**Background**
Builders of machining cells buy robots to load and unload CNC machines with heavy parts, fixtures and pallets. We build industrial robots and sell them to these integrators. We need a floor-mounted six-axis arm with its floor fixing and a first gripper, so that a cell can run on the day it is installed. It is a mid-priced product: integrators compare prices, but a stopped machine soon costs them more than the difference.

**Goals**
- Carry 165 kg at the tool face, tool included. The load's centre may lie 500 mm from the wrist's bending axis and 250 mm off the tool axis.
- Reach 2,655 mm from the waist axis to the wrist centre.
- Serve machines that stand all round it.
- Turn at 90°/s or more at waist, shoulder and elbow, and 130°/s in the wrist.
- Return to a taught point within ±0.3 mm.
- Hold its load when power fails, and know its position when power returns.
- The gripper takes turned parts of up to 9 kg, 65 to 80 mm across, and keeps hold of them if the air fails.

**Constraints**
- 2,000 a year.
- At most 1,300 kg without floor fixing and gripper, for the usual forklift.
- Floor fixing within 1.15 by 1.35 m, on M20 anchors.
- Tool face to ISO 9409-1-125-6-M10.
- Our existing cabinet supplies the drives from a 400 V class three-phase supply. Air comes at 6 bar through 6 mm hose.
- Coolant, chips and three-shift running. Regreasing must not need dismantling.
- We are a machining and assembly works with foundry supply. We have no gear grinder, so any such work goes outside and has to earn its place.

---

**What 165 kg does to each joint**

The load weighs 1.62 kN. At full reach the wrist centre is 2.34 m ahead of the shoulder, which makes 3.8 kN m, and I estimate another 5 kN m for the arm's own links. The shoulder therefore faces nearly 9 kN m, or 9.7 with the load's centre 500 mm out and 250 mm off the tool axis. At the elbow, a load centred 500 mm beyond the wrist and 250 mm above the tool axis acts at 1.84 m: 3.0 kN m, plus about 1.3 for forearm and wrist. In the wrist it is 1.62 × √(0.5² + 0.25²) = 0.91 kN m for roll and for bend, and 1.62 × 0.25 = 0.41 kN m for spin.

Link lengths follow from the reach. The shoulder stands 312 mm ahead of the waist axis and 670 mm up. The lower arm is 1,075 mm long, and the wrist centre lies 1,280 mm ahead of the elbow and 225 mm above it. With the lower arm leaning 76°, that gives 312 + 1,043 + 1,300 = 2,655 mm.

**Carrying the shoulder**

One 30 N m motor through 225:1 at 80% gives 5.4 kN m, about 56% of what the shoulder needs. Doubling motor and reducer would work, but it puts a second large drive on every robot. A counterweight 0.5 m behind the joint would need about 1,040 kg to give 5.1 kN m, and the mass limit is gone. I choose a spring balancer: a can that swings on two pins behind the shoulder, with its rod pinned to the lower arm 200 mm from the joint. Leaning either way draws the rod out.

Three nested springs give about 75 N/mm together: 12 kN with the arm upright and 26 kN at full lean. There the lever is 199 mm, so the help is about 5.1 kN m. The hardest place is not full lean but some 35° forward, where the springs still pull weakly. I estimate that the drive holds 4.3 kN m there with the load hanging under the wrist centre. A centre 500 mm out and 250 mm off the tool axis adds up to 0.91 and makes 5.2, against those 5.4. A ratio of 192:1 would give only 4.6, and programs could not dwell there. Each full stroke takes the springs from some 340 to about 770 MPa, so they must be shot-peened and preset by the spring maker, who must also work out their life in three shifts.

**Where the other motors go**

The elbow could be driven from the turret through a parallel bar. That saves 69 kg of motor and reducer at the elbow, worth 0.7 kN m at the shoulder, but the bar limits how far the forearm folds back. With the drive on the elbow, the forearm sweeps 363° against the ground, and the balancer helps to carry the mass.

Three wrist motors of 9.5 kg at the wrist would add 0.36 kN m to an elbow that has only 0.1 to spare, and would take wires into the coolant. I put them at the elbow, behind the forearm, and run three nested shafts through the forearm. The price is gearing: spur trains at the elbow, bevel pairs at the corners and two more spur trains in the wrist's cheek. The innermost shaft turns at 2,900 rpm. It is a tube, 24 mm outside and 10 inside, whose whirling speed I estimate at 3,540 rpm. That margin is thin, so a run at top speed must show that the shaft stays quiet; if not, it needs a steady bush in the middle tube.

The waist must pass the harness, so its reducer is hollow and the motor stands 171 mm off centre, driving a 90-tooth gear with a 24-tooth pinion. A steel tube keeps the cables out of the grease. The harness has 920 mm in which to twist by 180°, or 196° per metre.

**Speed and torque**

All six reducers are bought cycloidal units with their own main bearings, so I add no joint bearings. The ratios are 165, 225 and 200 for the main axes. At 3,600 rpm they allow 131, 96 and 108°/s, and I rate them at 110, 96 and 108. At the elbow 171:1 would be faster, but its 30 × 171 × 0.8 = 4.1 kN m would not hold the 4.3 needed there. I specify the shoulder's reducer for 5.4 kN m at 66 kg and the elbow's for 4.4 at 46 kg, which their maker has yet to confirm. The controller holds these two motors to 66 and 62 N m, so that the peaks stay within 12 and 10 kN m. Roll and bend have 169 and 167, which allow about 160°/s at 4,500 rpm; I rate them at 150. Spin has 79 and is rated at 220. The wrist's continuous ratings are 1,100 N m for roll and bend and 780 for spin.

At full reach, load and wrist alone have an inertia of 250 × 2.655² = 1,760 kg m² about the waist. With the rest I estimate 2,200, and 2,200 + 165 × (3.214² − 2.655²) = 2,740 with the load's centre at its furthest. A peak of 9.8 kN m brings that to 110°/s in 0.54 s.

**A full turn, then a stop**

A fixed stop would cost the waist some of its circle. Instead, a dog on the turret throws over a pawl in the base, which stops it just past ±180°. An overrun at full speed carries up to ½ × 2,740 × 1.92² = 5.05 kJ. The pawl is soft S355 and bends, which spares the castings, and is then changed. As drawn it takes only 4.9 kJ before it would slip under the dog, so it must be made thicker. Shoulder and elbow stop against steel posts in rubber sleeves.

**Castings and plate**

Base, turret, lower arm, elbow housing, wrist and balancer are hollow, with machined seats on several sides. At 2,000 a year, sand-cast ductile iron pays for its patterns, and welding would cost labour and straightening on each one. The shapes carry draft and 3 mm of stock on machined faces.

The lower arm has 15 mm walls. At 650 mm above the shoulder it is 276 by 139 mm; taken as a box, its section modulus is 785,000 mm³, so 9 kN m gives 11 MPa. Stiffness, not strength, sets it. The forearm is cast A356, because mass there loads two joints. Its 164 mm tube with a 12 mm wall sees 14 MPa under 2.8 kN m.

The floor plate is plasma-cut S235, 1,000 by 1,220 by 30 mm and faced, so that the base is drawn down flat. The whole arm at full stretch tips it with an estimated 11 kN m. Doubled for a hard stop, over anchors 860 mm apart, that is 22 / 0.86 / 2 = 13 kN per anchor, or 16 kN when it tips over a corner.

The spur gears are hobbed from 16MnCr5 and hardened. Their flanks go outside for grinding, because they run at up to 12 m/s and their error shows at the tool. Motor and battery caps are moulded ABS; the lower arm's covers and the connector panel are laser-cut.

**Cables, air and grease**

Power and signals enter through two sealed sockets at the back of the base. The harness rises through the waist, loops past the shoulder, follows the lower arm and loops again to the elbow. No wire enters the wrist. Air runs outside the forearm in slack loops, and a rotary feed-through takes it past the spin axis. Each motor has a brake; the shoulder's must hold at least 5,200 / 225 = 23 N m. Four D cells keep the encoders' counts. Eight nipples and six outlet plugs can be reached from outside.

The gripper is bought, with fingers of our own. Each jaw presses with 900 N, which at a friction of 0.15 carries 2 × 0.15 × 900 = 270 N against a part of 88 N. If the air fails, check valves and a 1,200 N spring keep it shut; the spring alone carries 2 × 0.15 × 600 = 180 N. With 19 kg of gripper and part in place of 165, the waist's inertia falls to 2,200 − 146 × 2.655² = 1,170 kg m². Braking at its peak, 9,800 / 1,170 × 3.02 = 25.3 m/s² at the fingers, makes the part pull with 9 × √(9.81² + 25.3²) = 244 N. The controller must therefore limit braking with the gripper to 8 m/s², a setting still to be made, where the part pulls with at most 9 × (9.81 + 8) = 160 N. A spring of 700 N would carry only 105. The cylinder's 1,800 N leave 600 to open against the spring, which stiffens as the jaws part, so opening may take a larger cylinder.

**Putting it together**

The waist is built into the turret and lowered with the base onto two locating pins. Then come the waist motor, shoulder reducer, lower arm, elbow and forearm. The wrist is built on a bench, and its shafts slide into splined hubs. Its motors follow, then the harness, whose clamps and split covers close round it. The balancer is closed in a press and pinned on. Batteries, panel and gripper come last.

**Check against the brief**

- Load, wrist: met on torque, 0.91 against 1.10 kN m in roll and bend, and 0.41 against 0.78 in spin; the reducers' bearings under tilting load are to be tested.
- Load, elbow: not yet shown, 4.3 kN m against the motor's 30 × 200 × 0.8 = 4.8 and the reducer's 4.4, which its maker must confirm.
- Load, shoulder: not yet shown for long holds, 4.3 + 0.91 = 5.2 kN m against 30 × 225 × 0.8 = 5.4, which the reducer's maker must confirm. The 12 kN m peak leaves 12 − 5.2 = 6.8 for motion. Either reducer may come out heavier; with only 4% in hand here and 2% at the elbow, on estimated weights, the arm must be weighed and the springs' pull measured before both are fixed.
- Reach: met, 2,655 mm.
- All round: met, ±180°.
- Speed: met, 110°/s at the waist, 96 at the shoulder, 108 at the elbow and 150°/s or more in the wrist.
- Repeatability: to be tested.
- Power failure: brakes and batteries are provided; holding to be tested.
- Gripper: met by calculation, for 65 to 80 mm and 9 kg: with air 270 N, and on the spring alone 180 N against 160 while the arm brakes within its limit. Opening against the spring, and grip on oily parts, on the spring alone while the arm brakes, and in a power cut, when the motors' brakes close with no such limit, to be tested.
- Mass: met, 1,170 kg, which leaves 130 for heavier reducers.
- Floor fixing: met, 1.00 by 1.22 m on four M20 anchors.
- Tool face, supply and air: tool face met, with six M10 on a 125 mm circle and an 80 mm pilot; air met, with a 6 mm inlet and a gripper for 6 bar. The motors suit 400 V, but the cabinet's amplifier must be checked for their 18 and 9 A.
- Coolant and three shifts: seals, gaskets and the waist's boot are provided; life to be tested.
- Regreasing: met, from outside.
- Price: not costed.

Three things hold up the release. Until the maker has confirmed both reducers, the arm has been weighed and the springs' pull measured, it is not certain that it can hold your full load for long. And until the gripper has been tested with the limit on braking set, a part could be thrown. With the pawl as drawn, a waist that overruns at full speed and full stretch could pass its stop.

design.py (build123d, millimetres) builds the pieces and their assembly, and ends with product, the parts list, where each made piece names the folder of its shop programs. Its other words: bodies: what moves as one, the first standing still; joins: how the copies of a body hold; joints: a tree, each at 0 in the pose drawn; stops: copies that meet at the end of a range; loops: pins that close a linkage; couples: gears, screws, belts and cables; followers: pushed along until they touch; springs: their two ends; order: each copy with the way it comes from, and how far; show: about six seconds of the product at work; stands: false if it is held, hung or bolted down; mounted: what a wall, door or bench holds; pushed: stays until it is moved on; yearly: how many are made in a year; spec: the ratings, loads, sizes and flows of such a product; drives: what moves each axis; tools: tool points with their payload; harnesses: wires and cables with their ends, holds and runs, cut to length. Part 1 of 5:

FILE: design.py
"""Six-axis industrial arm for 165 kg at a reach of 2655 mm, on its floor plate, with a two-jaw gripper."""
import math
from bisect import bisect
from collections import namedtuple
from functools import cache
from itertools import accumulate

from build123d import *


# ---------------------------------------------------------------- kinds of size
Bolts = namedtuple("Bolts", "size length grip places")  # places lie on the joint face, +z toward the head
Seat = namedtuple("Seat", "place d depth lead", defaults=[0])  # a bore under place, with its lead-in chamfer
Spot = namedtuple("Spot", "place d high")  # a round face, cleared so high above it
Drilled = namedtuple("Drilled", "place d depth")
Key = namedtuple("Key", "width length sunk proud")
Miter = namedtuple("Miter", "teeth face bore hub back recess")
Clamp = namedtuple("Clamp", "bore length screws")
Circlip = namedtuple("Circlip", "groove slot thick band gap")
Bearing = namedtuple("Bearing", "name bore outside width grams")
Stack = namedtuple("Stack", "outside bore rotor back front heads")  # a motor's laminations, behind its flange; heads: how far the coils stand out of them
Motor = namedtuple("Motor", "square length flange spigot bolt bolt_circle shaft shaft_length key bearing cap_high kg stack")
Reducer = namedtuple("Reducer", "length carrier body flange flange_from seat bore pilot crank_circle sun ratio kg")

WAYS = {"+X": (1, 0, 0), "-X": (-1, 0, 0), "+Y": (0, 1, 0), "-Y": (0, -1, 0), "+Z": (0, 0, 1), "-Z": (0, 0, -1)}
HERE, FLIP = Location(), Rot(180, 0, 0)


def facing(way, x=0, y=0, z=0):
    """A place whose own z axis points that way."""
    return Plane((x, y, z), x_dir=WAYS["+Y" if "X" in way else "+X"], z_dir=WAYS[way]).location


def up(z):
    return Pos(0, 0, z)


def turn(angle):
    return Rot(0, 0, angle)


def polar(r, angle):
    return r * math.cos(math.radians(angle)), r * math.sin(math.radians(angle))


def ring(d, count, first=0):
    return [polar(d / 2, first + 360 * k / count) for k in range(count)]


def grid(x, y):
    return [(i * x / 2, j * y / 2) for i, j in ((1, 1), (-1, 1), (-1, -1), (1, -1))]


def pair(x):
    return [(-x / 2, 0), (x / 2, 0)]


def box(x0, x1, y0, y1, r=0):
    return [(x0, y0, r), (x1, y0, r), (x1, y1, r), (x0, y1, r)]


def both_sides(half):
    """Corners (x, y, radius), and their mirror image about the y axis."""
    return half + [(-x, *rest) for x, *rest in reversed(half)]


def faced(r, z, way):
    """The corners of a round rim that is faced at z, with its stock that way; they follow a profile that rises."""
    return [(r, z - way * EDGE), (r - EDGE - STOCK, z + way * STOCK), (0, z + way * STOCK)][::way]


def across(place):
    """The place, turned so that its x axis lies across the line to the origin."""
    return place * turn(90 + math.degrees(math.atan2(place.position.Y, place.position.X)))


def leaning(x, y, angle):
    """A point that is turned clockwise about the origin."""
    return tuple(a + b for a, b in zip(polar(x, -angle), polar(y, 90 - angle)))


def bolts(size, length, grip, face, points):
    return Bolts(size, length, grip, [face * Pos(x, y) for x, y in points])


def moved(pattern, *places):
    return pattern._replace(places=[place * p for place in places for p in pattern.places])


def meshed(angle, teeth, other, toward):
    """How a gear stands that lies toward that side of one standing at angle."""
    return toward + 180 + 180 / other - (angle - toward) * teeth / other


# ---------------------------------------------------------------- axes; each link has x forward, y to its left, z up
SHOULDER_X, SHOULDER_Z = 312, 670
LOWER_ARM, ELBOW_RISE, FOREARM, HAND_LENGTH = 1075, 225, 1280, 215
POSE = {"J1": -18, "J2": -12, "J3": 11, "J4": 0, "J5": 91, "J6": -35}
# J3 counts against the lower arm, and with J2 makes 363 degrees against the ground. J1 to J3 meet their stops about a degree past the travel
TRAVEL = {"J1": (-180, 180), "J2": (-60, 76), "J3": (-165, 62), "J4": (-360, 360), "J5": (-125, 125), "J6": (-360, 360)}

# ---------------------------------------------------------------- shop sizes
STOCK = 3  # on machined faces of castings
PRESS, LIGHT_PRESS, SLIP = 0.02, 0.012, 0.04  # on the diameter
MILLED = 0.06  # more play in seats that are too large for the boring head
LEAD = 0.5
EDGE = 1.5  # the chamfer round faced rims; a pattern carries it through the stock
DIAMOND_LAND = 0.25  # of a diamond pin's diameter; with a slip fit, its hole may lie 0.08 off toward either relief
PITCH = {3: 0.5, 4: 0.7, 5: 0.8, 6: 1, 8: 1.25, 10: 1.5, 12: 1.75, 16: 2, 20: 2.5, 24: 3}
CLEARANCE = {3: 3.4, 4: 4.5, 5: 5.5, 6: 6.6, 8: 9, 10: 11, 12: 13.5, 16: 17.5, 20: 24}
HEAD = {3: 5.5, 4: 7, 5: 8.5, 6: 10, 8: 13, 10: 16, 12: 18, 16: 24, 20: 30}  # ISO 4762
HEX_KEY = {3: 2.5, 4: 3, 5: 4, 6: 5, 8: 6, 10: 8, 12: 10, 16: 14, 20: 17}
TOOLING = 9  # holes by which castings are screwed down for milling
PORT, PORT_PITCH, PORT_THREAD = 10, 1, 10  # M10 x 1 for DIN 71412 nipples and DIN 906 plugs
# At the motors' peak the keys bear 105 MPa on the shafts of 20 and 77 MPa on the tubes, whose thin walls take the low form
KEY, TUBE_KEY = Key(6, 18, 3.5, 2.5), Key(10, 25, 3, 3)  # DIN 6885-1 and DIN 6885-3
KEY_GAP = 0.2
SPLINE_MODULE, SPLINE_LENGTH, SPLINE_NECK = 1, 16, 13  # involute, centred on the ground tips; the hob runs out in the neck
SPLINE_DEPTH, SPLINE_LEAD = 2 * SPLINE_MODULE, 3
GASKET = 1

# ---------------------------------------------------------------- bought units
B6824 = Bearing("deep groove ball bearing 6824 C3, 120x150x16", 120, 150, 16, 540)
B6012 = Bearing("deep groove ball bearing 6012 C3, 60x95x18, with two O-rings in its outer ring against creep", 60, 95, 18, 420)
B6010 = Bearing("deep groove ball bearing 6010 C3, 50x80x16", 50, 80, 16, 260)
B6307 = Bearing("deep groove ball bearing 6307 C3, 35x80x21", 35, 80, 21, 460)
B6909 = Bearing("deep groove ball bearing 6909-2RS C4, 45x68x12", 45, 68, 12, 130)
B6004 = Bearing("deep groove ball bearing 6004 C4, 20x42x12", 20, 42, 12, 69)
B6804 = Bearing("deep groove ball bearing 6804-2RS C4, 20x32x7", 20, 32, 7, 18)
WAIST_SEAL, TUBE_SEAL = (100, 125, 12), (55, 72, 8)  # DIN 3760
SEAL_SLEEVE, SEAL_SUNK = (B6010.bore, TUBE_SEAL[0], 20), 6  # the tube seals run on hardened sleeves, 5 mm or more from their edges
LIP = 1.4  # by which a seal is smaller than its shaft
CIRCLIP, IDLER_CIRCLIP = Circlip(83.5, 2.65, 2.5, 5.25, 16), Circlip(44.5, 1.85, 1.75, 4.1, 9)  # DIN 472 for bores of 80 and 42

MAIN_STACK, WRIST_STACK = Stack(162, 118, 116, -124, -27, 9), Stack(114, 70, 69, -88, -39, 13)
ROTOR_HOLE, ROTOR_HOLES = 22, [Pos(x, y) for x, y in ring(68, 6)]  # they keep the main rotors' inertia down
MAIN_MOTOR = Motor(174, 185, 16, 114.3, 12, 200, 35, 70, Key(10, 56, 5, 3), (72, 17), 65, 23, MAIN_STACK)
WRIST_MOTOR = Motor(130, 150, 12, 110, 8, 145, 24, 50, Key(8, 32, 4, 3), (52, 15), 50, 9.5, WRIST_STACK)
SPIGOT_HIGH, SHAFT_COLLAR = 4, 8
SOCKET_HIGH, SOCKET_BACK, SOCKET_APART = 12, 24, 38
MOTOR_EYES = Bolts(8, 10, 0, [turn(side) * facing("+X", MAIN_MOTOR.square / 2, 0, -142) for side in (0, 90, 180, 270)])  # for eyebolts
CAP_WALL, CAP_STEP, CAP_DRAFT = 2.5, 24, 2

J1_REDUCER = Reducer(120, 320, 380, 456, 55, 95, 104, 160, 224, 124, 44, 100)
J2_REDUCER = Reducer(112, 270, 316, 370, 55, 85, 56, 0, 132, 22, 225, 66)
J3_REDUCER = Reducer(112, 220, 260, 310, 55, 85, 56, 0, 112, 20, 200, 46)
WRIST_REDUCER = Reducer(62, 140, 164, 200, 27, 45, 50, 80, 0, 50, 89, 9.5)
J6_RATIO = 79  # in a case of the same size
GREASE_WAYS = [Pos(x, y) for x, y in ring(66, 3, 60)]  # through the wrist reducers' carriers
CORD, CORD_GROOVE = 3, (4, 2.4)  # O-ring on each case's spigot
FACE_CORD, FACE_STEP = 2, (2.7, 1.6)  # O-ring round the spigot of each motor and of the wrist's cap
INPUT_HUB = 52


def between_cranks(d, *angles):
    return [polar(d / 2, post + a) for post in (60, 180, 300) for a in angles]


J1_CASE_BOLTS = bolts(16, 65, 40, facing("-Z", z=J1_REDUCER.seat), ring(416, 16, 11.25))
J1_CARRIER_BOLTS = bolts(16, 60, 33, FLIP, between_cranks(280, -30, -10, 10, 30))
J2_CASE_BOLTS = bolts(12, 50, 30, facing("-Z", z=J2_REDUCER.seat), ring(343, 18, 10))
J2_CARRIER_BOLTS = bolts(16, 55, 30, FLIP, between_cranks(216, -22.5, -7.5, 7.5, 22.5))
J3_CASE_BOLTS = bolts(12, 50, 30, facing("-Z", z=J3_REDUCER.seat), ring(285, 16, 11.25))
J3_CARRIER_BOLTS = bolts(16, 55, 30, FLIP, between_cranks(184, -20, 0, 20))
WRIST_CASE_HOLES, WRIST_POSTS = ring(182, 16, 11.25), ring(106, 12, 15)
WRIST_CARRIER_BOLTS = bolts(10, 65, 50, HERE, WRIST_POSTS)
J4_CARRIER_BOLTS = WRIST_CARRIER_BOLTS._replace(length=80)  # three diameters of thread in aluminium
J4_CASE_BOLTS = bolts(8, 30, 18, facing("-Z", z=WRIST_REDUCER.seat), WRIST_CASE_HOLES)
J5_CASE_BOLTS = bolts(8, 40, 26, up(WRIST_REDUCER.seat), [p for p in WRIST_CASE_HOLES if p[0] > -60])
J6_CASE_BOLTS = bolts(8, 35, 21, up(WRIST_REDUCER.seat), WRIST_CASE_HOLES)


def recess(reducer, place):
    """The seat of a reducer's case."""
    return Seat(place * facing("-Z", z=reducer.seat), reducer.body + MILLED, reducer.length - reducer.seat + 3, 1)


def sealed(place, d, depth):
    """The step for an O-ring, and the spigot's seat under it."""
    wide, deep = FACE_STEP
    return [Seat(place, d + 2 * wide, deep), Seat(place * up(-deep), d + MILLED * (d > 100), depth - deep, 0.3)]


def motor_bolts(motor):
    return bolts(motor.bolt, {12: 30, 8: 25}[motor.bolt], motor.flange, FLIP, ring(motor.bolt_circle, 4, 45))


def cap_bolts(d):
    return bolts(4, 30, CAP_STEP, HERE, ring(d - 22, 4, 45))


MAIN_CAP, WRIST_CAP, BATTERY_CAP = (164, 112, MAIN_MOTOR.cap_high), (122, 80, WRIST_MOTOR.cap_high), (136, 102, 72)

# ---------------------------------------------------------------- floor plate and base
PLATE = 30  # faced, so that the base is pulled down on a flat seat
PLATE_OUTLINE = box(-570, 430, -610, 610, 10)
ANCHORS = [Pos(x - 70, y) for x, y in grid(860, 1100)]
ANCHOR_HOLE = 22
FOOT_OUTLINE, FOOT_HIGH = box(-345, 335, -352, 352, 60), 34
FOOT_BOLTS = bolts(20, 65, 39, HERE, grid(560, 636) + grid(380, 636))  # with a washer of 3
FOOT_SPOTS = [Spot(p * up(FOOT_BOLTS.grip - 3), 50, 10) for p in FOOT_BOLTS.places]
# A round pin places the base and a diamond pin clocks it; between them they take 0.1 mm of error in pitch
FOOT_DOWELS, FOOT_DOWEL, FOOT_SHANK = [Pos(0, y) for y in (-320, 320)], (20, 25), (16, 24)
FOOT_LIFTS = bolts(20, 30, 0, up(FOOT_HIGH), [(x, side * y) for x, y in ((-140, 320), (295, 235)) for side in (1, -1)])  # for DIN 580 eyebolts
WEEP = box(250, 340, -12, 12)  # a groove under the foot drains the base
BASE_OUTLINE = [(-330, -282, 60), (282, -282, 170), (282, 282, 170), (-330, 282, 60)]
BASE_HIGH, BASE_WALL, BASE_DRAFT = 160, 17, 3
COLLAR = [(230, 150), (257, 150), (247, 234, 4), (235, 234, 4)]
WAIST_Z = 145
J1_AT = up(WAIST_Z) * turn(252)  # its x axis points to the J1 motor
BASE_CEILING = WAIST_Z - J1_CARRIER_BOLTS.grip
WAIST_FACE, CEILING_FACE = Spot(up(WAIST_Z), 340, 6), Spot(facing("-Z", z=BASE_CEILING), 320, 6)
WAIST_PILOT = Seat(up(WAIST_Z), J1_REDUCER.pilot + MILLED, J1_CARRIER_BOLTS.grip, 1)
EARTH_BOLT = Bolts(6, 12, 2, [HERE])  # on a ring lug
LUG_X = -185  # the lug that carries the base's cable clamp and earth screw faces the panel's window
BASE_LUG, BASE_EARTH = box(LUG_X, LUG_X + 20, -118, -50, 3), facing("-X", LUG_X, -104, 96)
DRAIN_AT, DRAIN_Z, DRAIN_RING = Pos(150, 0, WAIST_Z), 126, 10  # old grease leaves the J1 reducer through its carrier and the base
DRAIN_WAY, DRAIN_SEAT = Drilled(DRAIN_AT, 9, 24), Seat(DRAIN_AT, 14.5, FACE_STEP[1])
BASE_OUTLET = Drilled(facing("+X", 275, 0, DRAIN_Z), 9, 125)
# J1's stop: a dog on the turret throws a pawl over in a V of the base, so that the waist makes a full turn before it is stopped.
# A rubber sleeve takes a slow touch. In an overrun at full speed (4 kJ) the pawl bends over the lip of the V with 7.8 kN m; it takes 4.9 kJ
# before it would slip under the dog, and spares the castings all beyond some 120 kN. A bent pawl is changed
PAWL_SIDE, PAWL_RADIUS, PAWL_Z, PAWL_LEAN = turn(-45), 278, 74, 18
PAWL_LENGTH, PAWL_WIDE, PAWL_THICK, PAWL_HOLE, PAWL_PIN = 204, 60, 25, 20.5, (20, 65)
PAWL_LIP, PAWL_TIP, PAWL_TIP_LENGTH = 92, 40, 44
PAWL_AT = PAWL_SIDE * facing("+X", PAWL_RADIUS, 0, PAWL_Z)
PAWL_OUTLINE = both_sides([(PAWL_WIDE / 2, -PAWL_WIDE / 2, PAWL_WIDE / 2 - 1), (PAWL_WIDE / 2, PAWL_LIP + 10, 60), (PAWL_TIP / 2, PAWL_LENGTH - PAWL_TIP_LENGTH - 1, 10),
    (PAWL_TIP / 2, PAWL_LENGTH, 2)])
PAWL_SLEEVE, PAWL_SLEEVE_HOLE = [(x, y, 3) for x, y in grid(PAWL_TIP + 12, PAWL_THICK + 6)], grid(PAWL_TIP, PAWL_THICK)
CRADLE, CRADLE_SLOT, CRADLE_CHEEK, CRADLE_WALL = both_sides([(48, -52, 20), (66, 24, 16), (130, 40), (130, 80)]), PAWL_THICK + 2, 28, 47  # wall: from the pawl to the base's outside
CRADLE_FLOOR = -PAWL_WIDE / 2 - 8
CRADLE_VEE = both_sides([(34, CRADLE_FLOOR, 20), leaning(PAWL_WIDE / 2, 20, PAWL_LEAN), (*leaning(PAWL_WIDE / 2, PAWL_LIP, PAWL_LEAN), 12), (82, 98)])
PAWL_PLUG, PAWL_PLUG_PITCH, PAWL_PIN_SUNK = (22, 10), 1.5, 11  # the pin lies in a blind hole behind a screw plug
PAWL_MOUTH, PAWL_THREAD = Drilled(PAWL_AT * up(CRADLE_WALL), PAWL_PLUG[0] - PAWL_PLUG_PITCH, 22), PAWL_PIN_SUNK + 2
PAWL_PIN_HOLE = Drilled(PAWL_MOUTH.place, PAWL_PIN[0], PAWL_PIN_SUNK + PAWL_PIN[1] + 6)
CRADLE_DRAIN = Drilled(PAWL_AT * Pos(0, CRADLE_FLOOR + 6, CRADLE_WALL + 2), 14, 44)
DOG_ROOT, DOG_REACH, DOG_WIDE, DOG_HIGH = 225, 305, 44, 46  # its flanks lean as the pawl does
DOG = both_sides([(DOG_WIDE / 2, 0, 3), (DOG_WIDE / 2 + DOG_HIGH * math.tan(math.radians(PAWL_LEAN)), DOG_HIGH, 4)])
BASE_TOOLING = [Drilled(Pos(x, y, FOOT_HIGH), TOOLING, FOOT_HIGH + 8) for x, y in grid(200, 650)]
PANEL_X, PANEL_Z, PANEL = -392, 82, 4
CONNECTOR_BOX = [(-208, -STOCK), (208, -STOCK), (202, BASE_HIGH + 2, 16), (-202, BASE_HIGH + 2, 16)]
PANEL_AT = facing("-X", PANEL_X, 0, PANEL_Z)
PANEL_OUTLINE, PANEL_WINDOW = box(-190, 190, -64, 64, 8), box(-168, 168, -46, 46, 12)
PANEL_BOLTS = bolts(6, 12, PANEL, HERE, grid(360, 110) + [(0, 55), (0, -55)])
POWER_AT, SIGNAL_AT, AIR_AT, BOARD_AT = Pos(-76, 0, PANEL), Pos(25, 0, PANEL) * turn(90), Pos(-154, 33, PANEL), Pos(108, 0)
POWER_SPAN, SIGNAL_SPAN = 130, 70  # between the screws of heavy-duty housings, sizes 24 B and 6 B
MODULE_PITCH = 14.65  # the power socket's frame has six places
SOCKETS = [(POWER_SPAN, POWER_AT), (SIGNAL_SPAN, SIGNAL_AT)]
SOCKET_BOLTS = Bolts(4, 10, 5, [place * Pos(x, y) for span, place in SOCKETS for x, y in grid(span, 32)])
AIR_HOLE = 16.5
BOARD, BOARD_THICK, BOARD_HOLES, STANDOFF = (110, 80), 1.6, grid(100, 70), 8
BOARD_BOLTS = bolts(3, 6, BOARD_THICK, BOARD_AT * facing("-Z", z=PANEL - STANDOFF), BOARD_HOLES)
BATTERY_AT = Pos(-318, -112, BASE_HIGH + 6)
BATTERY_FACE = Spot(BATTERY_AT, 146, 6)
HOLDER_BOLTS = bolts(4, 12, 4, BATTERY_AT, pair(76))
BATTERY_GASKET = 102  # inside
BATTERY_WAY = Drilled(BATTERY_AT * Pos(0, 38), 12, 32)
CELL, CELL_PLACES = (33.2, 61), grid(35, 35)  # IEC LR20

# ---------------------------------------------------------------- cable clamps
TRUNK, BRANCH = Clamp(26.9, 59, bolts(6, 50, 42, HERE, pair(40))), Clamp(22, 50, bolts(6, 45, 36, HERE, pair(33)))  # DIN 3015-1, groups 4 and 3
CLAMP_WIDE = 30
BASE_CLAMP = facing("-X", LUG_X, -70, 71) * turn(90)
WALL_Y = (-29, 16)
STRAPS = [facing("-Y", x, WALL_Y[0], z) * turn(angle) for x, z, angle in ((-28, 695, 90), (-100, 520, 180))]  # at the top and the back of the turret's window
STRAP_OUTLINE, STRAP = box(-38, 80, -27, 27, 6), 8
STRAP_BOLTS = bolts(8, 20, STRAP, HERE, [(68, -15), (68, 15)])
STRAP_CLAMPS = [FLIP, Pos(0, 12) * FLIP]  # a strap takes either size of clamp
STRAP_THREADS = TRUNK.screws._replace(places=moved(TRUNK.screws, STRAP_CLAMPS[0]).places + moved(BRANCH.screws, STRAP_CLAMPS[1]).places)
TURRET_CLAMP = Pos(70, 190, 410)
ELBOW_CLAMP = facing("+Z", 146, 28, ELBOW_RISE + 138) * turn(-60)
GLAND, GLAND_BORE, GLAND_FLANGE = 50, BRANCH.bore, box(-35, 35, -35, 35, 8)
GLAND_BOLTS = bolts(5, 10, 6, HERE, grid(54, 54))

# ---------------------------------------------------------------- waist drive
WAIST_MODULE, CENTRE_TEETH, J1_TEETH = 3, 90, 24
J1_OFFSET = WAIST_MODULE * (CENTRE_TEETH + J1_TEETH) / 2
CENTRE_Z, CENTRE_WIDE, CENTRE_HUB = 276, 24, 29
CENTRE_BOLTS = bolts(8, 20, 12, HERE, ring(152, 6))
J1_MOTOR_XY, J1_MOTOR_Z = polar(J1_OFFSET, 252), 495
J1_MOTOR = facing("-Z", *J1_MOTOR_XY, J1_MOTOR_Z) * turn(180)
J1_PINION_LENGTH, J1_PINION_WIDE = 212, 26
PINION_BEARING_Z, PINION_SEAT_CORE = 318, 91  # the pinion's own bearing stands just over its teeth, and floats in its seat
PINION_BEARING_SEAT = Seat(Pos(*J1_MOTOR_XY, 346), B6012.outside, 36)
GUARD_SPIGOT, GUARD_GROOVE, GUARD_GROOVE_Z = J1_REDUCER.bore - 0.1, J1_REDUCER.bore - 2 * CORD_GROOVE[1], 13
GUARD_HIGH, GUARD_TOP, GUARD_TRACK = 248, 98, (184, 210)  # the seal's track is hardened and ground
GUARD_PROFILE = [(45, 0), (65, 0), (65, 8), (GUARD_SPIGOT / 2, 8), (GUARD_SPIGOT / 2, 20), (51, 23), (51, GUARD_TRACK[0]),
    *((WAIST_SEAL[0] / 2, z) for z in GUARD_TRACK), (GUARD_TOP / 2, GUARD_TRACK[1] + 4), (GUARD_TOP / 2, GUARD_HIGH - 3), (48, GUARD_HIGH), (45, GUARD_HIGH),
    (44, GUARD_HIGH - 1), (44, 1)]
# A kerb on the turret keeps what runs down it from the seal. The boot is stretched on the tube by 4%, and hangs over the kerb without touching it or the harness
KERB_TOP = 362
KERB_PROFILE = [(0, 340), (62, 340), (61, KERB_TOP, 3), (0, KERB_TOP)]
BOOT_SKIRT, BOOT_HIGH, BOOT_BORE = 13, 28, 94
BOOT_OUTSIDE = [(68, 0), (67.5, BOOT_SKIRT + 2, 4), (53, BOOT_SKIRT + 6, 3), (52.5, BOOT_HIGH)]
BOOT_INSIDE = [(BOOT_BORE / 2, BOOT_HIGH), (BOOT_BORE / 2, BOOT_SKIRT + 3, 2), (64.5, BOOT_SKIRT - 1, 2), (65, 0)]
# The harness turns freely in this ring, which it fills by a quarter, and which keeps it off the steel
GUIDE_PROFILE = [(25, -12, 7), (43, -12), (44.1, -10), (44.1, 0), (47, 0), (47, 3), (25, 3, 7)]
GUARD_BOLTS = bolts(5, 16, 8, facing("-Z", z=-SPIGOT_HIGH), ring(118, 4, 45))

# ---------------------------------------------------------------- turret
DISC_Z = WAIST_Z + J1_REDUCER.seat
DISC_PROFILE = [(0, DISC_Z - STOCK), (230, DISC_Z - STOCK), (231, DISC_Z), (257, DISC_Z, 2), (256, 276, 8), (84, 348, 60), (0, 348)]
MOTOR_Y, CASE_Y, ARM_Y = -18, 40, 125  # faces across the shoulder and the elbow
J2_AT, J2_MOTOR = facing("-Y", SHOULDER_X, ARM_Y, SHOULDER_Z), facing("+Y", SHOULDER_X, MOTOR_Y, SHOULDER_Z) * turn(180)
HOOD_Y = -72  # a collar stands round the J2 motor's flange
DRUM_PROFILE = [(0, HOOD_Y), (148, HOOD_Y, 6), (150, -52, 5), (160, -48, 8), (188, -6, 40), *faced(191, CASE_Y, 1)]
PEDESTAL_ROWS = [(262, 62, 226, -150, 100, 2.6), (320, 76, 300, -140, 56, 2.9), (380, 88, 388, -110, 36, 3.4), (450, 92, 436, -78, 34, 4),
    (540, 96, 456, -54, 32, 4), (640, 150, 462, -34, 28, 4)]  # z, x, x, y, y, fullness
PEDESTAL_ROOM = [(296, 168, 226, -100, 36, 3), (330, 150, 272, -102, 20, 3), (385, 122, 344, -78, 6, 3.5), (450, 122, 400, -52, 3, 4), (520, 128, 422, -36, -6, 4)]
CORE_HOLE, CORE_HOLE_AT = 56, (232, 420)
BOSS_ROWS = [(262, -62, 62, -58, 70, 2.2), (330, -76, 76, -72, 78, 3), (390, -90, 90, -90, 88, 6), (440, -94, 94, -94, 94, 8), (J1_MOTOR_Z - EDGE, -94, 94, -94, 94, 8)]
WELL_PROFILE = [(0, 264), (42, 264), (42, 284), (50, 300), (50, 309), (PINION_SEAT_CORE / 2, 314), (PINION_SEAT_CORE / 2, 338), (52, 350), (68, 400, 30),
    (68, 464, 8), (54, 464), (54, 540), (0, 540)]
WALL_OUTLINE = [(-212, 262), (200, 262), (230, 812), (-30, 785, 300), (-250, 825, 110), (-425, 690, 85), (-292, 560, 90), (-285, 415, 40), (-216, 350, 60)]
WINDOW_OUTLINE = [(-140, 290, 20), (112, 290, 20), (120, 730, 60), (-140, 730, 70)]
PAD_OUTLINE, PAD_HIGH = box(-45, 45, -66, 66, 10), 8  # for the transport bracket
PAD_AT = facing("-Y", -228, WALL_Y[0] - PAD_HIGH, 496)
PAD_BOLTS = bolts(12, 20, 0, PAD_AT, grid(56, 98))
WALL_LIFTS = Bolts(20, 30, 0, [facing("-Y", -225, WALL_Y[0], 770), facing("-Y", 105, WALL_Y[0], 768), PAD_AT])  # for hoist rings
WALL_LIFT_ENDS = [facing("+Y", p.position.X, WALL_Y[1], p.position.Z) for p in WALL_LIFTS.places]
PLINTH_PROFILE = [(0, 270), (83, 270), (81, 308, 6), (0, 308)]  # round the foot of the J1 motor's boss
SHELF_OUTLINE, SHELF_OUT = box(205, 395, 474, 498, 11), 86  # a rib under the J2 motor
BALANCER_X, BALANCER_Y, EAR_FACE = -305, 180, 212
FAR_LEG_ROWS = [(262, -178, -20, 50, 160, 3), (320, -236, -40, 84, 240, 3.4), (390, -272, -84, 206, 338, 3.4), (480, -318, -140, 318, 382, 3),
    (570, -366, -196, 344, 389, 3.2), (660, -388, -222, 344, 389, 3.6), (755, -388, -222, 344, 389, 3.6)]
FAR_LEG_POCKET = [(318, -184, -92, 116, 178, 3), (348, -218, -86, 90, 240, 3), (395, -246, -114, 160, 298, 4), (450, -272, -150, 250, 332, 4),
    (495, -292, -182, 310, 326, 3)]
EARS = [facing(way, BALANCER_X, BALANCER_Y + side * EAR_FACE, SHOULDER_Z) for way, side in (("-Y", -1), ("+Y", 1))]
EAR_BORE, EAR_THICK, EAR_BOSS = 55, 48, 116
WAIST_BEARING_Z = CENTRE_Z + CENTRE_HUB
WAIST_BEARING_SEAT = Seat(facing("-Z", z=WAIST_BEARING_Z - 2), B6824.outside - LIGHT_PRESS, B6824.width + 2, 1)
WAIST_SEAL_SEAT = Seat(facing("-Z", z=WAIST_BEARING_Z + B6824.width), WAIST_SEAL[1], WAIST_SEAL[2] + 3, 1)
J1_MOTOR_SEAT, J2_MOTOR_SEAT = sealed(J1_MOTOR * FLIP, MAIN_MOTOR.spigot, 33), sealed(J2_MOTOR * FLIP, MAIN_MOTOR.spigot, 30)
STOP_RADIUS, STOP_POST, STOP_HIGH, STOP_SUNK, STOP_BOSS = 235, 50, 58, 40, 86  # the shoulder's stop
STOP_X, STOP_Z = polar(STOP_RADIUS, -54)
STOP_AT = facing("+Y", SHOULDER_X + STOP_X, CASE_Y, SHOULDER_Z + STOP_Z)
STOP_SEAT, STOP_BOLT = Seat(STOP_AT, STOP_POST, STOP_SUNK, 1), Bolts(12, 65, 50, [STOP_AT * up(-STOP_SUNK)])
STOP_SLEEVE = (STOP_POST, 62, STOP_HIGH)
TURRET_TOOLING = [Drilled(Pos(*polar(242, a), 283), TOOLING, 52) for a in (45, 90, 205, 305)]
WALL_TOOLING = [Drilled(facing("-Y", x, WALL_Y[0], z), TOOLING, 52) for x, z in ((-150, 765), (55, 762), (-180, 600))]
TURRET_INLETS = [Drilled(facing("-Y", J1_MOTOR_XY[0], J1_MOTOR_XY[1] - 94, 440), 9, 34), Drilled(facing("-Y", SHOULDER_X, HOOD_Y, SHOULDER_Z + 134), 9, 88)]
TURRET_OUTLET = Drilled(facing("-Y", SHOULDER_X, HOOD_Y, SHOULDER_Z - 134), 9, 88)

# ---------------------------------------------------------------- lower arm
SHANK_ROWS = [(20, -110, 118, 140, 246, 3.6), (150, -116, 186, 134, 250, 3.6), (280, -98, 214, 131, 262, 3.8), (450, -88, 208, 129, 272, 3.8),
    (650, -88, 188, 129, 268, 3.8), (800, -100, 174, 131, 256, 3.6), (920, -128, 158, 136, 244, 3.4), (1050, -140, 132, 142, 236, 3.2)]
ARM_PARTING, ARM_WALL, HUB_Y = 190, 15, 262
HUB_LIP = ARM_Y - SPIGOT_HIGH
FOOT_PROFILE = [*faced(149, HUB_LIP, -1), (153, ARM_PARTING, 200), *faced(149, HUB_Y, 1)]
HEAD_PROFILE = [*faced(169.5, HUB_LIP, -1), (190, ARM_PARTING, 120), (176, 236, 30), (146, HUB_Y + STOCK), (0, HUB_Y + STOCK)]
HUB_FLOOR, HUB_MOUTH = ARM_Y + J2_CARRIER_BOLTS.grip, 248
HEAD_ROOM = [(0, HUB_FLOOR + STOCK), (160, HUB_FLOOR + STOCK, 10), (168, ARM_PARTING, 30), (140, 240, 10), (0, 240)]
J2_ON_ARM, J3_ON_ARM = facing("-Y", 0, ARM_Y, 0), facing("-Y", 0, ARM_Y, LOWER_ARM)
HUBS = [facing("+Y", 0, HUB_Y, z) for z in (0, LOWER_ARM)]
HUB_COVER, HUB_COVER_THICK, HUB_SEAM = 286, 3, 0.2  # two halves close round the harness
HUB_COVER_BOLTS = bolts(6, 12, HUB_COVER_THICK, HERE, ring(270, 6, 30))
ARM_EARTH = facing("+Y", -60, HUB_FLOOR, -40)
CRANK, LUG, FORK_GAP = 200, 104, 50  # the balancer's fork
FORK_NEAR = HUB_Y - BALANCER_Y - FORK_GAP / 2
FORK_OUTLINE = [(-LUG / 2, -LUG / 2, LUG / 2 - 1), (90, -LUG / 2), (90, LUG / 2), (-LUG / 2, LUG / 2, LUG / 2 - 1)]
FORK_AT = facing("+Y", -CRANK, HUB_Y, 0)
STOP_LUG, STOP_LUG_AT, STOP_LUG_Y = 70, [polar(STOP_RADIUS, 39), polar(STOP_RADIUS, -131)], 48  # they meet the stop a degree past the travel
STOP_WEB, STOP_WEB_Y = [(-20, -100), (-120, -20), (-242, -20), (-176, -252, 38)], (ARM_Y + 4, 152)  # it carries the back lug
STOP_RIB, STOP_RIB_AT = (150, 24), facing("-Y", 118, 160, 180) * turn(-22)  # it runs across the shank to the front lug
ELBOW_STOP_RADIUS = 210  # the elbow's stop stands under the head; it meets the gearbox's back one way and a lug the other
ELBOW_STOP_X, ELBOW_STOP_Z = polar(ELBOW_STOP_RADIUS, -124)
ELBOW_STOP_AT = facing("-Y", ELBOW_STOP_X, ARM_Y + 3, LOWER_ARM + ELBOW_STOP_Z)
ELBOW_STOP_BOSS = [(0, -78), (35, -78, 12), (38, ARM_Y + 3 - ARM_PARTING), *faced(36, 0, 1)]
ELBOW_STOP_FACE, ELBOW_STOP_SEAT = Spot(ELBOW_STOP_AT, 76, 10), STOP_SEAT._replace(place=ELBOW_STOP_AT)
ELBOW_STOP_BOLT = STOP_BOLT._replace(places=[ELBOW_STOP_AT * up(-STOP_SUNK)])
ARM_TOOLING = [Drilled(facing(way, 55, y, z), TOOLING, 30) for z in (340, 760) for way, y in (("-Y", 130), ("+Y", 266.5 if z < 500 else 259.5))]

# ---------------------------------------------------------------- balancer, along its own z from the pivot
CAN_BACK, CAN_NOSE, SPRING_SEAT = -138, 325, 295
CAN_PROFILE = [(0, CAN_BACK - STOCK), (138, CAN_BACK - STOCK), (138, 311, 34), (49, 316, 6), (48, CAN_NOSE + STOCK), (0, CAN_NOSE + STOCK)]
Spring = namedtuple("Spring", "outside wire coils free hand back front")  # back, front: the step that it stands on, in the piston and in the can
SPRING_STEP = 7
# They are peened and preset: a full stroke takes them from 340 MPa or more to 775. Their ends are ground square, and the middle one is wound the other way
NEST = OUTER_SPRING, MIDDLE_SPRING, INNER_SPRING = (Spring(228, 22, 7, 580, "right", 0, 0), Spring(172, 17, 9, 555, "left", 1, 0),
    Spring(126, 12, 12.5, 560, "right", 2, 1))


def spring_steps(springs, z, way):
    """Seats that rise inward from z, each centring the spring outside it."""
    return [(s.outside / 2 - s.wire - play, z + way * (k + rise) * SPRING_STEP) for k, s in enumerate(springs) for play, rise in ((1, 0), (1.5, 1))]


MANDREL, MANDREL_END, CAN_HUB_END = 96, 120, 240  # the hub runs on as a tube that guides the inner spring; the bore narrows to centre the outer one
CAN_ROOM = [(0, CAN_BACK - 60), (119, CAN_BACK - 60), (119, SPRING_SEAT - 24), (116, SPRING_SEAT - 14), (116, SPRING_SEAT, 2),
    *spring_steps(NEST[1:], SPRING_SEAT, -1), (MANDREL / 2, MANDREL_END + 20),
    (MANDREL / 2 - 3, MANDREL_END, 3), (38, MANDREL_END), (38, CAN_HUB_END, 6), (27, CAN_HUB_END), (27, CAN_NOSE + 60), (0, CAN_NOSE + 60)]
TRUNNION, TRUNNION_BOSS = 160, 92
TRUNNIONS = [facing("-Y", y=-TRUNNION), facing("+Y", y=TRUNNION)]
PIN, PIN_BUSH, BUSH_LENGTH = 40, 48, 30
PIN_FLANGE, PIN_FLANGE_THICK = 78, 10
PIN_BOLTS = bolts(8, 25, PIN_FLANGE_THICK, HERE, ring(80, 4))
ROD, ROD_BUSH, ROD_BUSH_LENGTH, ROD_THREAD = 50, 60, 75, 24
ROD_WIPER, EYE_WIPER = (ROD, ROD_BUSH, 7), (PIN, PIN_BUSH, 4)
LID_PROFILE = [(0, -STOCK), (138, -STOCK), (137, 10, 2), (120, 10, 2), (108, 34, 20), (0, 36)]
LID_ROOM = [(0, -20), (108, -20), (108, 0), (92, 24, 14), (0, 24)]
LID_BOLTS = bolts(8, 25, 10, HERE, ring(257, 8, 22.5))
LID_AT = facing("-Z", z=CAN_BACK)
EYE, EYE_WIDE, EYE_NECK, EYE_THREAD = 80, 44, 75, 24
ROD_LENGTH, PISTON, PISTON_THICK, PISTON_SEAT = 454, 232, 20, -11
EYE_X, EYE_Z = (a + b for a, b in zip((SHOULDER_X - BALANCER_X, 0), polar(CRANK, 180 - POSE["J2"])))
EYE_REACH, BALANCER_TILT = math.hypot(EYE_X, EYE_Z), math.degrees(math.atan2(EYE_Z, EYE_X))
PISTON_Z = EYE_REACH - EYE_NECK - ROD_LENGTH


def spring_ends(spring):
    return PISTON_Z + PISTON_SEAT + spring.back * SPRING_STEP, SPRING_SEAT - spring.front * SPRING_STEP


# ---------------------------------------------------------------- elbow housing and forearm
J3_AT, J3_MOTOR = facing("-Y", y=ARM_Y), facing("+Y", y=MOTOR_Y) * turn(180)
MODULE, WHEEL_TEETH, CROSS_TEETH, PINION_TEETH = 2.5, 38, 31, 20  # an idler stands between each pinion and its wheel
IDLER_OFFSET = MODULE * (WHEEL_TEETH + CROSS_TEETH) / 2
GEAR_OFFSET = IDLER_OFFSET + MODULE * (CROSS_TEETH + PINION_TEETH) / 2
MOTOR_SIDES = (153, 207)
GEARBOX_BACK, GEARBOX_FLOOR, GEARBOX_FRONT, J6_MOTOR_X = 100, 128, 200, 70
IDLER_AT, PINION_AT = ([polar(offset, side) for side in MOTOR_SIDES] for offset in (IDLER_OFFSET, GEAR_OFFSET))
WRIST_MOTORS = [facing("+X", GEARBOX_BACK, y, ELBOW_RISE + z) * turn(180) for y, z in PINION_AT] + [facing("+X", J6_MOTOR_X, 0, ELBOW_RISE) * turn(90)]
GEARBOX_OUTLINE = [(-214, -150, 34), (-70, -150, 80), (119, -108, 105), (119, 108, 105), (-70, 150, 80), (-214, 150, 34)]
WHEEL_ROOM, IDLER_ROOM, PINION_ROOM = 209, 98, 138
APRON_OUTLINE, APRON_POCKET = box(-208, 34, -96, 110, 30), box(-190, 0, -78, 76, 16)
WEB_OUTLINE = [(0, -150), (170, -170, 20), (170, 140), (0, 150)]
ELBOW_LUG, ELBOW_LUG_AT = [(0, MOTOR_Y + 3), (30, MOTOR_Y + 3, 3), (30, 112, 8), (0, 112)], polar(ELBOW_STOP_RADIUS, -44)
ELBOW_DISC = [(0, MOTOR_Y + 3), (152, MOTOR_Y + 3, 22), (156, CASE_Y + STOCK), (0, CASE_Y + STOCK)]
ROOT_AT, ROOT_THICK = facing("+X", GEARBOX_FRONT), 18
ROOT_PAD, ROOT_WASHER = ROOT_THICK + 1, (13, 24, 2.5)  # the screws, drawn to 35 kN, bear on washers on machined pads with 115 MPa
ROOT_PAD_PROFILE = [(0, ROOT_THICK), (ROOT_WASHER[1] / 2 + 1.5, ROOT_THICK), (ROOT_WASHER[1] / 2 - 1.5, ROOT_PAD + 2), (0, ROOT_PAD + 2)]
ROOT_BOLTS = bolts(12, 45, ROOT_PAD + ROOT_WASHER[2], ROOT_AT, [polar(115, a) for a in (-80, -33, 33, 80)] + [(-68, 132), (-68, -132), (-192, 130), (-192, -130), (-198, 0)])
ROOT_DOWELS = [ROOT_AT * Pos(*polar(118, a)) for a in (-57, 57)]  # a round dowel places the forearm and a diamond pin clocks it
DOWEL = (8, 24)
ELBOW_TOOLING = [Drilled(facing("-X", GEARBOX_BACK + 2, y, -45), TOOLING, 32) for y in (-160, -40)]
ELBOW_INLETS = [Drilled(facing("-Y", -112, MOTOR_Y + 3, 30), 9, 32), Drilled(facing("-Y", 180, -214, ELBOW_RISE + 68), 9, 20)]
ELBOW_OUTLETS = [Drilled(facing("-Y", 0, MOTOR_Y + 3, -116), 9, 32), Drilled(facing("-Y", 180, -214, ELBOW_RISE - 68), 9, 20)]
CROSS_X = -2 * MODULE * CROSS_TEETH  # where the wrist's shafts turn the corner
WRIST_SEAT = CROSS_X - 125
J4_X = FOREARM + WRIST_SEAT - WRIST_REDUCER.seat
FOREARM_ROWS = [(210, -182, 91, -94, 94, 2.4), (270, -140, 88, -91, 90, 2.3), (350, -104, 85, -87, 85, 2.1), (470, -83, 82, -82, 82, 2),
    (700, -79, 79, -79, 79, 2), (860, -77, 77, -77, 77, 2), (J4_X - EDGE, -72, 72, -72, 72, 2)]
FOREARM_WALL, NOSE_THICK, NOSE_ROOM, TUBE_WAY = 12, 56, 35, 62
FOREARM_OUTLET = Drilled(facing("-Z", J4_X - 28, 0, -74), 9, 44)  # beyond the J4 reducer
HOSE_PADS = [Pos(330, 0, 92), Pos(560, 0, 88), Pos(900, 0, 86)]
POST_HIGH, HOSE_RING, HOSE_CLIP, HOSE_AXIS = 108, 28, 13, 26
VALVE_AT = Pos(180, -105, ELBOW_RISE + 153) * turn(90)
VALVE_BOLTS = bolts(4, 30, 22, VALVE_AT, pair(30))

# ---------------------------------------------------------------- wrist drive
GEAR_WIDE, WHEEL_WIDE = 16, 20
J5_WHEEL_X, J4_WHEEL_X, TUBE_BEARING_X = 148, 174, 215
LARGE_MITER, SMALL_MITER = Miter(28, 9, 35, 56, 74, 40), Miter(20, 11, 20, 36, 39, 0)
SHIM = 1  # behind each miter gear, chosen to set its mesh
LARGE_SHIM, SMALL_SHIM, IDLER_SPACER = (35.1, 45, SHIM), (20.1, 25, SHIM), (20.1, 26, 5)
SHAFT, SHAFT_TIP, TUBE_TIP, TUBE_HEEL = 20, 17, SMALL_MITER.back + SHIM, LARGE_MITER.back + SHIM  # from the crossing point
SMALL_MITER_KEY, LARGE_MITER_KEY = SMALL_MITER.back - KEY.length / 2, LARGE_MITER.back - TUBE_KEY.length / 2
SUPPORT_WASHER = (35.1, 45, 2.5)  # DIN 988; it gives the middle tube's bearing a shoulder that reaches past the ring's corner
TUBE_LIP, TIP_SEAT = (34.97, B6804.width + 1), B6804.outside - LIGHT_PRESS  # a tube's tip carries the bearing of the shaft inside it
OUTER_FROM, OUTER_TO = J4_WHEEL_X + B6909.width + 1, J4_X - 7
MIDDLE_FROM, MIDDLE_TO = J5_WHEEL_X, FOREARM + CROSS_X - TUBE_TIP
INNER_FROM, INNER_TO = J6_MOTOR_X + WRIST_MOTOR.shaft_length + 1, FOREARM + CROSS_X - SHAFT_TIP
OUTER_SPLINE, MIDDLE_SPLINE = 50, 35
WHEEL_PILOT, WHEEL_RING, WHEEL_CORD, WHEEL_RING_Z = 36, 33.6, 1.5, 33  # an O-ring in the J5 wheel parts the elbow's grease from the wrist's
COUPLING, COUPLING_LENGTH, SHAFT_PLUG = 42, 63, 15
COUPLING_SCREW = Bolts(6, 8, 0, [facing("-X", -WRIST_MOTOR.shaft / 2 - 8, 0, 20)])
END_WASHER, STUD_SPIGOT, STUD_FOOT = 4, 10, 36
J5_GEAR_Y, J6_GEAR_Y, GEAR_HUB = 134, 153, 11
CROSS_BEARINGS_Y = (TUBE_HEEL, J5_GEAR_Y - GEAR_HUB - B6307.width)

# ---------------------------------------------------------------- wrist body, tilting housing, tool flange
HAND_FACE, HAND_BACK, BARREL_END = 58, -62, 120
J4_AT, J5_AT, J6_AT = facing("+X", J4_X - FOREARM), facing("+Y", y=HAND_FACE), facing("+X", BARREL_END)
CHEEK_IN, CHEEK_FLOOR, CHEEK_OUT = HAND_FACE + WRIST_REDUCER.seat, 132, 172
NECK_RIM = 103
NECK_PROFILE = [(0, WRIST_SEAT - STOCK), (NECK_RIM, WRIST_SEAT - STOCK), (NECK_RIM, WRIST_SEAT + 27, 6), (62, WRIST_SEAT + 36, 20), (49, WRIST_SEAT + 62, 30),
    (49, CROSS_X), (0, CROSS_X)]
CROSS_PROFILE = [(0, -56), (51, -54, 30), (51, CHEEK_IN + 12), (0, CHEEK_IN + 12)]
CHEEK_PROFILE = [(0, CHEEK_IN - STOCK), (104, CHEEK_IN - STOCK), (104, CHEEK_FLOOR + 1, 3), (0, CHEEK_FLOOR + 1)]
CHEEK_WIDE, CHEEK_ROOM = 124, 90
CHEEK_AT = facing("+Y", CROSS_X / 2, CHEEK_OUT)
CHEEK_COVER_THICK = 12
CHEEK_BOLTS = bolts(6, 16, 6, HERE, grid(-CROSS_X, 106) + [(0, 53), (0, -53)] + pair(106 - CROSS_X))
CHEEK_DOWELS, CHEEK_DOWEL = [Pos(39, 53), Pos(-39, -53)], (6, 12)  # a round dowel and a diamond pin
CHEEK_INLET = Drilled(Pos(39, -30, CHEEK_COVER_THICK), 9, CHEEK_COVER_THICK + 5)  # the wrist's grease goes from here through all three reducers
MITER_WAY = 75
WRIST_STUD = Bolts(8, 10, 0, [Pos(CROSS_X + 12, 128, CHEEK_WIDE / 2)])  # for the hose clip
HAND_PROFILE = [*faced(72.5, HAND_BACK, -1), (73, -48, 10), (88, -34, 16), (88, 30, 16), (73, 44, 10), (72, HAND_FACE + STOCK), (0, HAND_FACE + STOCK)]
BARREL_PROFILE = [(0, 0), (44, 0), (52, 62, 40), (70, 90, 20), *faced(70, BARREL_END, 1)]
PIVOT_WALL = 33
HAND_ROOM = [(0, HAND_BACK - 40), (47, HAND_BACK - 40), (47, -42), (72, -26, 8), (72, 24, 8), (60, PIVOT_WALL), (0, PIVOT_WALL)]
HAND_MOUTH = 100
HAND_CAP_AT = facing("-Y", y=HAND_BACK)
HAND_CAP_PROFILE = [(0, -4), (49.5, -4), ((HAND_MOUTH - SLIP) / 2, -3.5), ((HAND_MOUTH - SLIP) / 2, 0), (71, 0), (71, 5), (70, 6), (52, 6), (44, 13), (0, 13)]
HAND_CAP_BOLTS = bolts(6, 16, 6, HERE, ring(122, 6, 30))
HAND_WAYS = [Drilled(J5_AT * up(-SPIGOT_HIGH - 1) * place, 6, 26) for place in GREASE_WAYS]
FLANGE_AT = J6_AT * up(WRIST_REDUCER.seat)
FLANGE_THICK = HAND_LENGTH - BARREL_END - WRIST_REDUCER.seat
TOOL_PILOT = 80  # ISO 9409-1-125-6-M10
FLANGE_PROFILE = [(0, 20), (82, 20), (82, 1), (83, 0), (100, 0), (100, 29), (99, 30), (80, 30), (80, FLANGE_THICK - 1), (79, FLANGE_THICK),
    (TOOL_PILOT / 2 + LEAD, FLANGE_THICK), (TOOL_PILOT / 2, FLANGE_THICK - LEAD), (TOOL_PILOT / 2, FLANGE_THICK - 8), (0, FLANGE_THICK - 8)]
TOOL_BOLTS = bolts(10, 55, 39, HERE, ring(125, 6, 30))
TOOL_DOWEL_AT, TOOL_DOWEL = Pos(62.5, 0), (10, 20)  # the pilot centres the tool and a diamond pin, relieved toward it, clocks it
FLANGE_OUTLET = Drilled(facing("-X", -WRIST_REDUCER.flange / 2, 0, 15), 9, 24)  # beyond the J6 reducer

# ---------------------------------------------------------------- the tool: swivel and gripper
SWIVEL_HIGH, SWIVEL, SWIVEL_WAIST, SWIVEL_RING = 30, 190, 146, (4, 22)  # it lies between tool flange and gripper, and passes the air over J6
SWIVEL_Z, SWIVEL_PAD, SWIVEL_PIN = sum(SWIVEL_RING) / 2, 108, 12
SWIVEL_IN, SWIVEL_OUT = facing("+X", SWIVEL_PAD, 0, SWIVEL_Z), turn(105) * Pos(88, 0, SWIVEL_HIGH)
STAY, STAY_LENGTH, STAY_SPACER, STAY_SLOT = 5, 122, 35, SWIVEL_PIN + 0.4  # its fork keeps the swivel's ring from turning
BARREL_PAD = facing("-Y", HAND_LENGTH + SWIVEL_Z - STAY_LENGTH, STAY_SPACER - SWIVEL_PAD)
STAY_BOLTS = bolts(8, 50, STAY + STAY_SPACER, turn(90), pair(36))
STAY_SIDE = [(STAY_LENGTH - 9, STAY_SLOT / 2, 2), (STAY_LENGTH + 8, STAY_SLOT / 2, 2), (STAY_LENGTH + 8, 18, 4), (-12, 30, 8)]
STAY_OUTLINE = STAY_SIDE + [(x, -y, r) for x, y, r in reversed(STAY_SIDE)]

ADAPTER_THICK, ADAPTER_BOLTS = 20, TOOL_BOLTS._replace(grip=TOOL_BOLTS.grip - SWIVEL_HIGH)
ADAPTER_PROFILE = [(0, -6), (TOOL_PILOT / 2 - LEAD, -6), ((TOOL_PILOT - SLIP) / 2, -5.5), ((TOOL_PILOT - SLIP) / 2, 0), (79, 0), (80, 1),
    (80, ADAPTER_THICK - 1), (79, ADAPTER_THICK), (0, ADAPTER_THICK)]
GRIPPER, JAW, JAW_X, JAW_STROKE = (290, 110, 52), (80, 40, 22), 95, 30
GRIPPER_BOLTS = bolts(10, 55, 40, up(ADAPTER_THICK), grid(56, 80))
FINGER_OUTLINE, FINGER_WIDE = [(-40, 0), (36, 0), (36, 16, 3), (-16, 16, 11), (-24, 62, 3), (-40, 62), (-40, 56), (-34, 44, 11), (-40, 32)], 40
FINGER_BOLTS = bolts(8, 30, 16, HERE, [(2, 0), (24, 0)])
JAW_FACE = ADAPTER_THICK + GRIPPER[2] + 2
HOLDING_VALVE = facing("+Y", 70, GRIPPER[1] / 2, ADAPTER_THICK + GRIPPER[2] / 2)


# ================================================================ features
def outline(corners):
    """A face through corners (x, y) or (x, y, radius)."""
    points, ends = [Vector(c[0], c[1]) for c in corners], []
    for k, corner in enumerate(corners):
        p, r = points[k], corner[2] if len(corner) > 2 else 0
        a, b = (points[k - 1] - p).normalized(), (points[(k + 1) % len(points)] - p).normalized()
        half = math.radians(a.get_angle(b)) / 2
        ends.append((p + a * (r / math.tan(half)), p + (a + b).normalized() * (r / math.sin(half) - r), p + b * (r / math.tan(half))) if r else (p,))
    rim = []
    for end, following in zip(ends, ends[1:] + ends[:1]):
        rim += [Edge.make_three_point_arc(*end)] if len(end) > 1 else []
        rim.append(Edge.make_line(end[-1], following[0]))
    return Face(Wire(rim))


def turned(profile, place=HERE, mode=Mode.ADD):
    """Revolves corners (radius, z) about the place's z axis."""
    revolve(place * (Plane.XZ * outline(profile)), place.z_axis, mode=mode)


def slab(corners, z0, z1, place=HERE, taper=0, mode=Mode.ADD):
    """Extrudes an outline from z0 to z1 of the place."""
    sketch = outline(corners) if isinstance(corners, list) else corners
    extrude(place * up(z0) * sketch, abs(z1 - z0), place.z_axis.direction * (1 if z1 > z0 else -1), taper=taper, mode=mode)


def boss(d, z0, z1, place=HERE, mode=Mode.ADD):
    with Locations(place * up((z0 + z1) / 2)):
        Cylinder(d / 2, abs(z1 - z0), mode=mode)


def pierce(d, z0, z1, place=HERE):
    boss(d, z0, z1, place, Mode.SUBTRACT)


def sink(profile, places):
    """Cuts one turned shape at each place."""
    tool = Solid.revolve(Plane.XZ * outline(profile), 360, Axis.Z)
    add([place * tool for place in places], mode=Mode.SUBTRACT)


def bore(*seats):
    for place, d, depth, lead in seats:
        mouth = [(d / 2, -lead), (d / 2 + lead, 0)] if lead else [(d / 2, 0)]
        sink([(0, -depth), (d / 2, -depth), *mouth, (0, 0)], [place])


def spot_face(*spots):
    for place, d, high in spots:
        pierce(d, 0, high, place)


def drill(*holes):
    """Holes to the drill's tip."""
    for place, d, depth in holes:
        sink([(0, -depth), (d / 2, 0.3 * d - depth), (d / 2, 2), (0, 2)], [place])


def thread_depths(pattern):
    """How deep the tap goes, and the tip of its drill."""
    thread = math.ceil(pattern.length - pattern.grip + 1.5 * PITCH[pattern.size])
    return thread, math.ceil(thread + 2 * PITCH[pattern.size] + 0.3 * pattern.size)


def tap(*patterns):
    for pattern in patterns:
        (thread, tip), r, core = thread_depths(pattern), pattern.size / 2, (pattern.size - PITCH[pattern.size]) / 2
        sink([(0, -tip), (core, 0.6 * core - tip), (core, -thread), (r, -thread), (r, 0), (0, 0)], pattern.places)


def tap_through(pattern, depth):
    sink(box(0, pattern.size / 2, -depth, 0), pattern.places)


def countersink(d, places):
    """Breaks the mouths of holes that stay open."""
    sink([(0, -d / 2 - LEAD), (d / 2 + LEAD, 0), (0, 0)], places)


def clear(pattern, sunk=0):
    """Clearance holes through the grip, with counterbores so deep."""
    r, head, grip = CLEARANCE[pattern.size] / 2, HEAD[pattern.size] / 2 + 1, pattern.grip
    sink([(0, 0), (r, 0), (r, grip), (head, grip), (head, grip + sunk), (0, grip + sunk)] if sunk else box(0, r, 0, grip), pattern.places)


def port(*holes):
    """Grease ways, tapped at the mouth."""
    drill(*holes)
    sink(box(0, PORT / 2, -PORT_THREAD, 2), [hole.place for hole in holes])


def break_rim(part, axis, end, size=STOCK + EDGE):
    """Chamfers round the first (0) or last (-1) face along the axis."""
    chamfer(part.faces().sort_by(axis)[end].outer_wire().edges(), size)


def blend(part, r):
    """Rounds the corner where the last feature meets the rest."""
    fillet(part.edges(Select.NEW), r)


def key_for(d):
    return KEY if d <= SHAFT else TUBE_KEY


def key_at(d, z):
    """The floor of a key's seat in a shaft."""
    return facing("+X", d / 2 - key_for(d).sunk, 0, z) * turn(90)


def oblong(length, width):
    with BuildSketch(mode=Mode.PRIVATE) as sketch:
        SlotOverall(length, width)
    return sketch.sketch


def key_seat(d, *heights):
    key = key_for(d)
    for z in heights:
        slab(oblong(key.length, key.width), 0, 2 * key.sunk, key_at(d, z), mode=Mode.SUBTRACT)


def keyway(d, z0, z1, key):
    slab(box(0, d / 2 + key.proud + KEY_GAP, -key.width / 2, key.width / 2), z0, z1, mode=Mode.SUBTRACT)


BACKLASH = 0.15


def tip_radius(module, count):
    return module * (count + 2) / 2


def base_radius(module, count):
    return module * count / 2 * math.cos(math.radians(20))


def flank(module, count, r):
    """The angle by which an involute of 20 degrees has turned from the pitch circle to the radius r."""
    pressure = [math.acos(min(1, base_radius(module, count) / radius)) for radius in (r, module * count / 2)]
    return math.degrees(math.tan(pressure[0]) - pressure[0] - math.tan(pressure[1]) + pressure[1])


def cut_teeth(module, count, z0, z1):
    """Involute gaps; a tooth stands on the x axis."""
    pitch = module * count / 2
    root, tip = pitch - 1.25 * module, pitch + module + 0.2
    start = max(base_radius(module, count), root)
    half = lambda r: math.degrees((math.pi * module / 2 + BACKLASH) / (2 * pitch)) + flank(module, count, r)
    flanks = [Edge.make_three_point_arc(*(polar(r, side * half(r)) for r in (start, pitch, tip))) for side in (1, -1)]
    floor = [polar(r, side * half(start)) for r, side in ((start, 1), (root, 1), (root, -1), (start, -1))]
    lines = [(a, b) for a, b in zip(floor, floor[1:]) if a != b] + [(polar(tip, side * half(tip)), (tip + 1, 0)) for side in (1, -1)]
    gap = Face(Wire(flanks + [Edge.make_line(a, b) for a, b in lines]))
    extrude([up(z0) * turn(360 * (k + 0.5) / count) * gap for k in range(count)], z1 - z0, (0, 0, 1), mode=Mode.SUBTRACT)


def spline_teeth(d):
    return round(d / SPLINE_MODULE) - 2


def spline_hole(d):
    """The corners of the hole that takes a splined shaft of that diameter."""
    count, radii = spline_teeth(d), (d / 2 - SPLINE_DEPTH - 0.1, d / 2 - SPLINE_MODULE, d / 2)
    return [polar(r, 360 * k / count + side * (90 / count - flank(SPLINE_MODULE, count, r))) for k in range(count) for side in (-1, 1) for r in radii[::-side]]


UPRIGHT = Plane((0, 0, 0), x_dir=(0, 0, 1), z_dir=(0, 1, 0))  # rows that run along z: (z, x, x, y, y, fullness)


def link_section(x, y0, y1, z0, z1, n, mid):
    """The outline across a link at x. n: 2 is an ellipse, 6 nearly square. Both halves lean in from mid, for draft."""
    y, half, halves = (y0 + y1) / 2, (y1 - y0) / 2, []
    for high in (z1 - mid, z0 - mid):
        lean = math.tan(math.radians(1.5)) * abs(high)
        turns = [k * math.pi / 400 for k in range(401)]
        rise = [abs(math.sin(t)) ** (2 / n) if 0 < k < 400 else 0 for k, t in enumerate(turns)]
        fine = [Vector(x, y + (half - lean * r) * math.copysign(abs(math.cos(t)) ** (2 / n), math.cos(t)), mid + high * r) for t, r in zip(turns, rise)]
        run = [0, *accumulate((b - a).length for a, b in zip(fine, fine[1:]))]
        spots = [(bisect(run, run[-1] * k / 12) - 1, run[-1] * k / 12) for k in range(1, 12)]
        points = [fine[0], *(fine[i] + (fine[i + 1] - fine[i]) * ((s - run[i]) / (run[i + 1] - run[i])) for i, s in spots), fine[-1]]
        ways = [Vector(0, -lean, way * high).normalized() * (run[-1] / 12) for way in (1, -1)]
        halves.append(Edge.make_spline(points, ways, parameters=list(range(13)), scale=False))
    return Wire(halves)
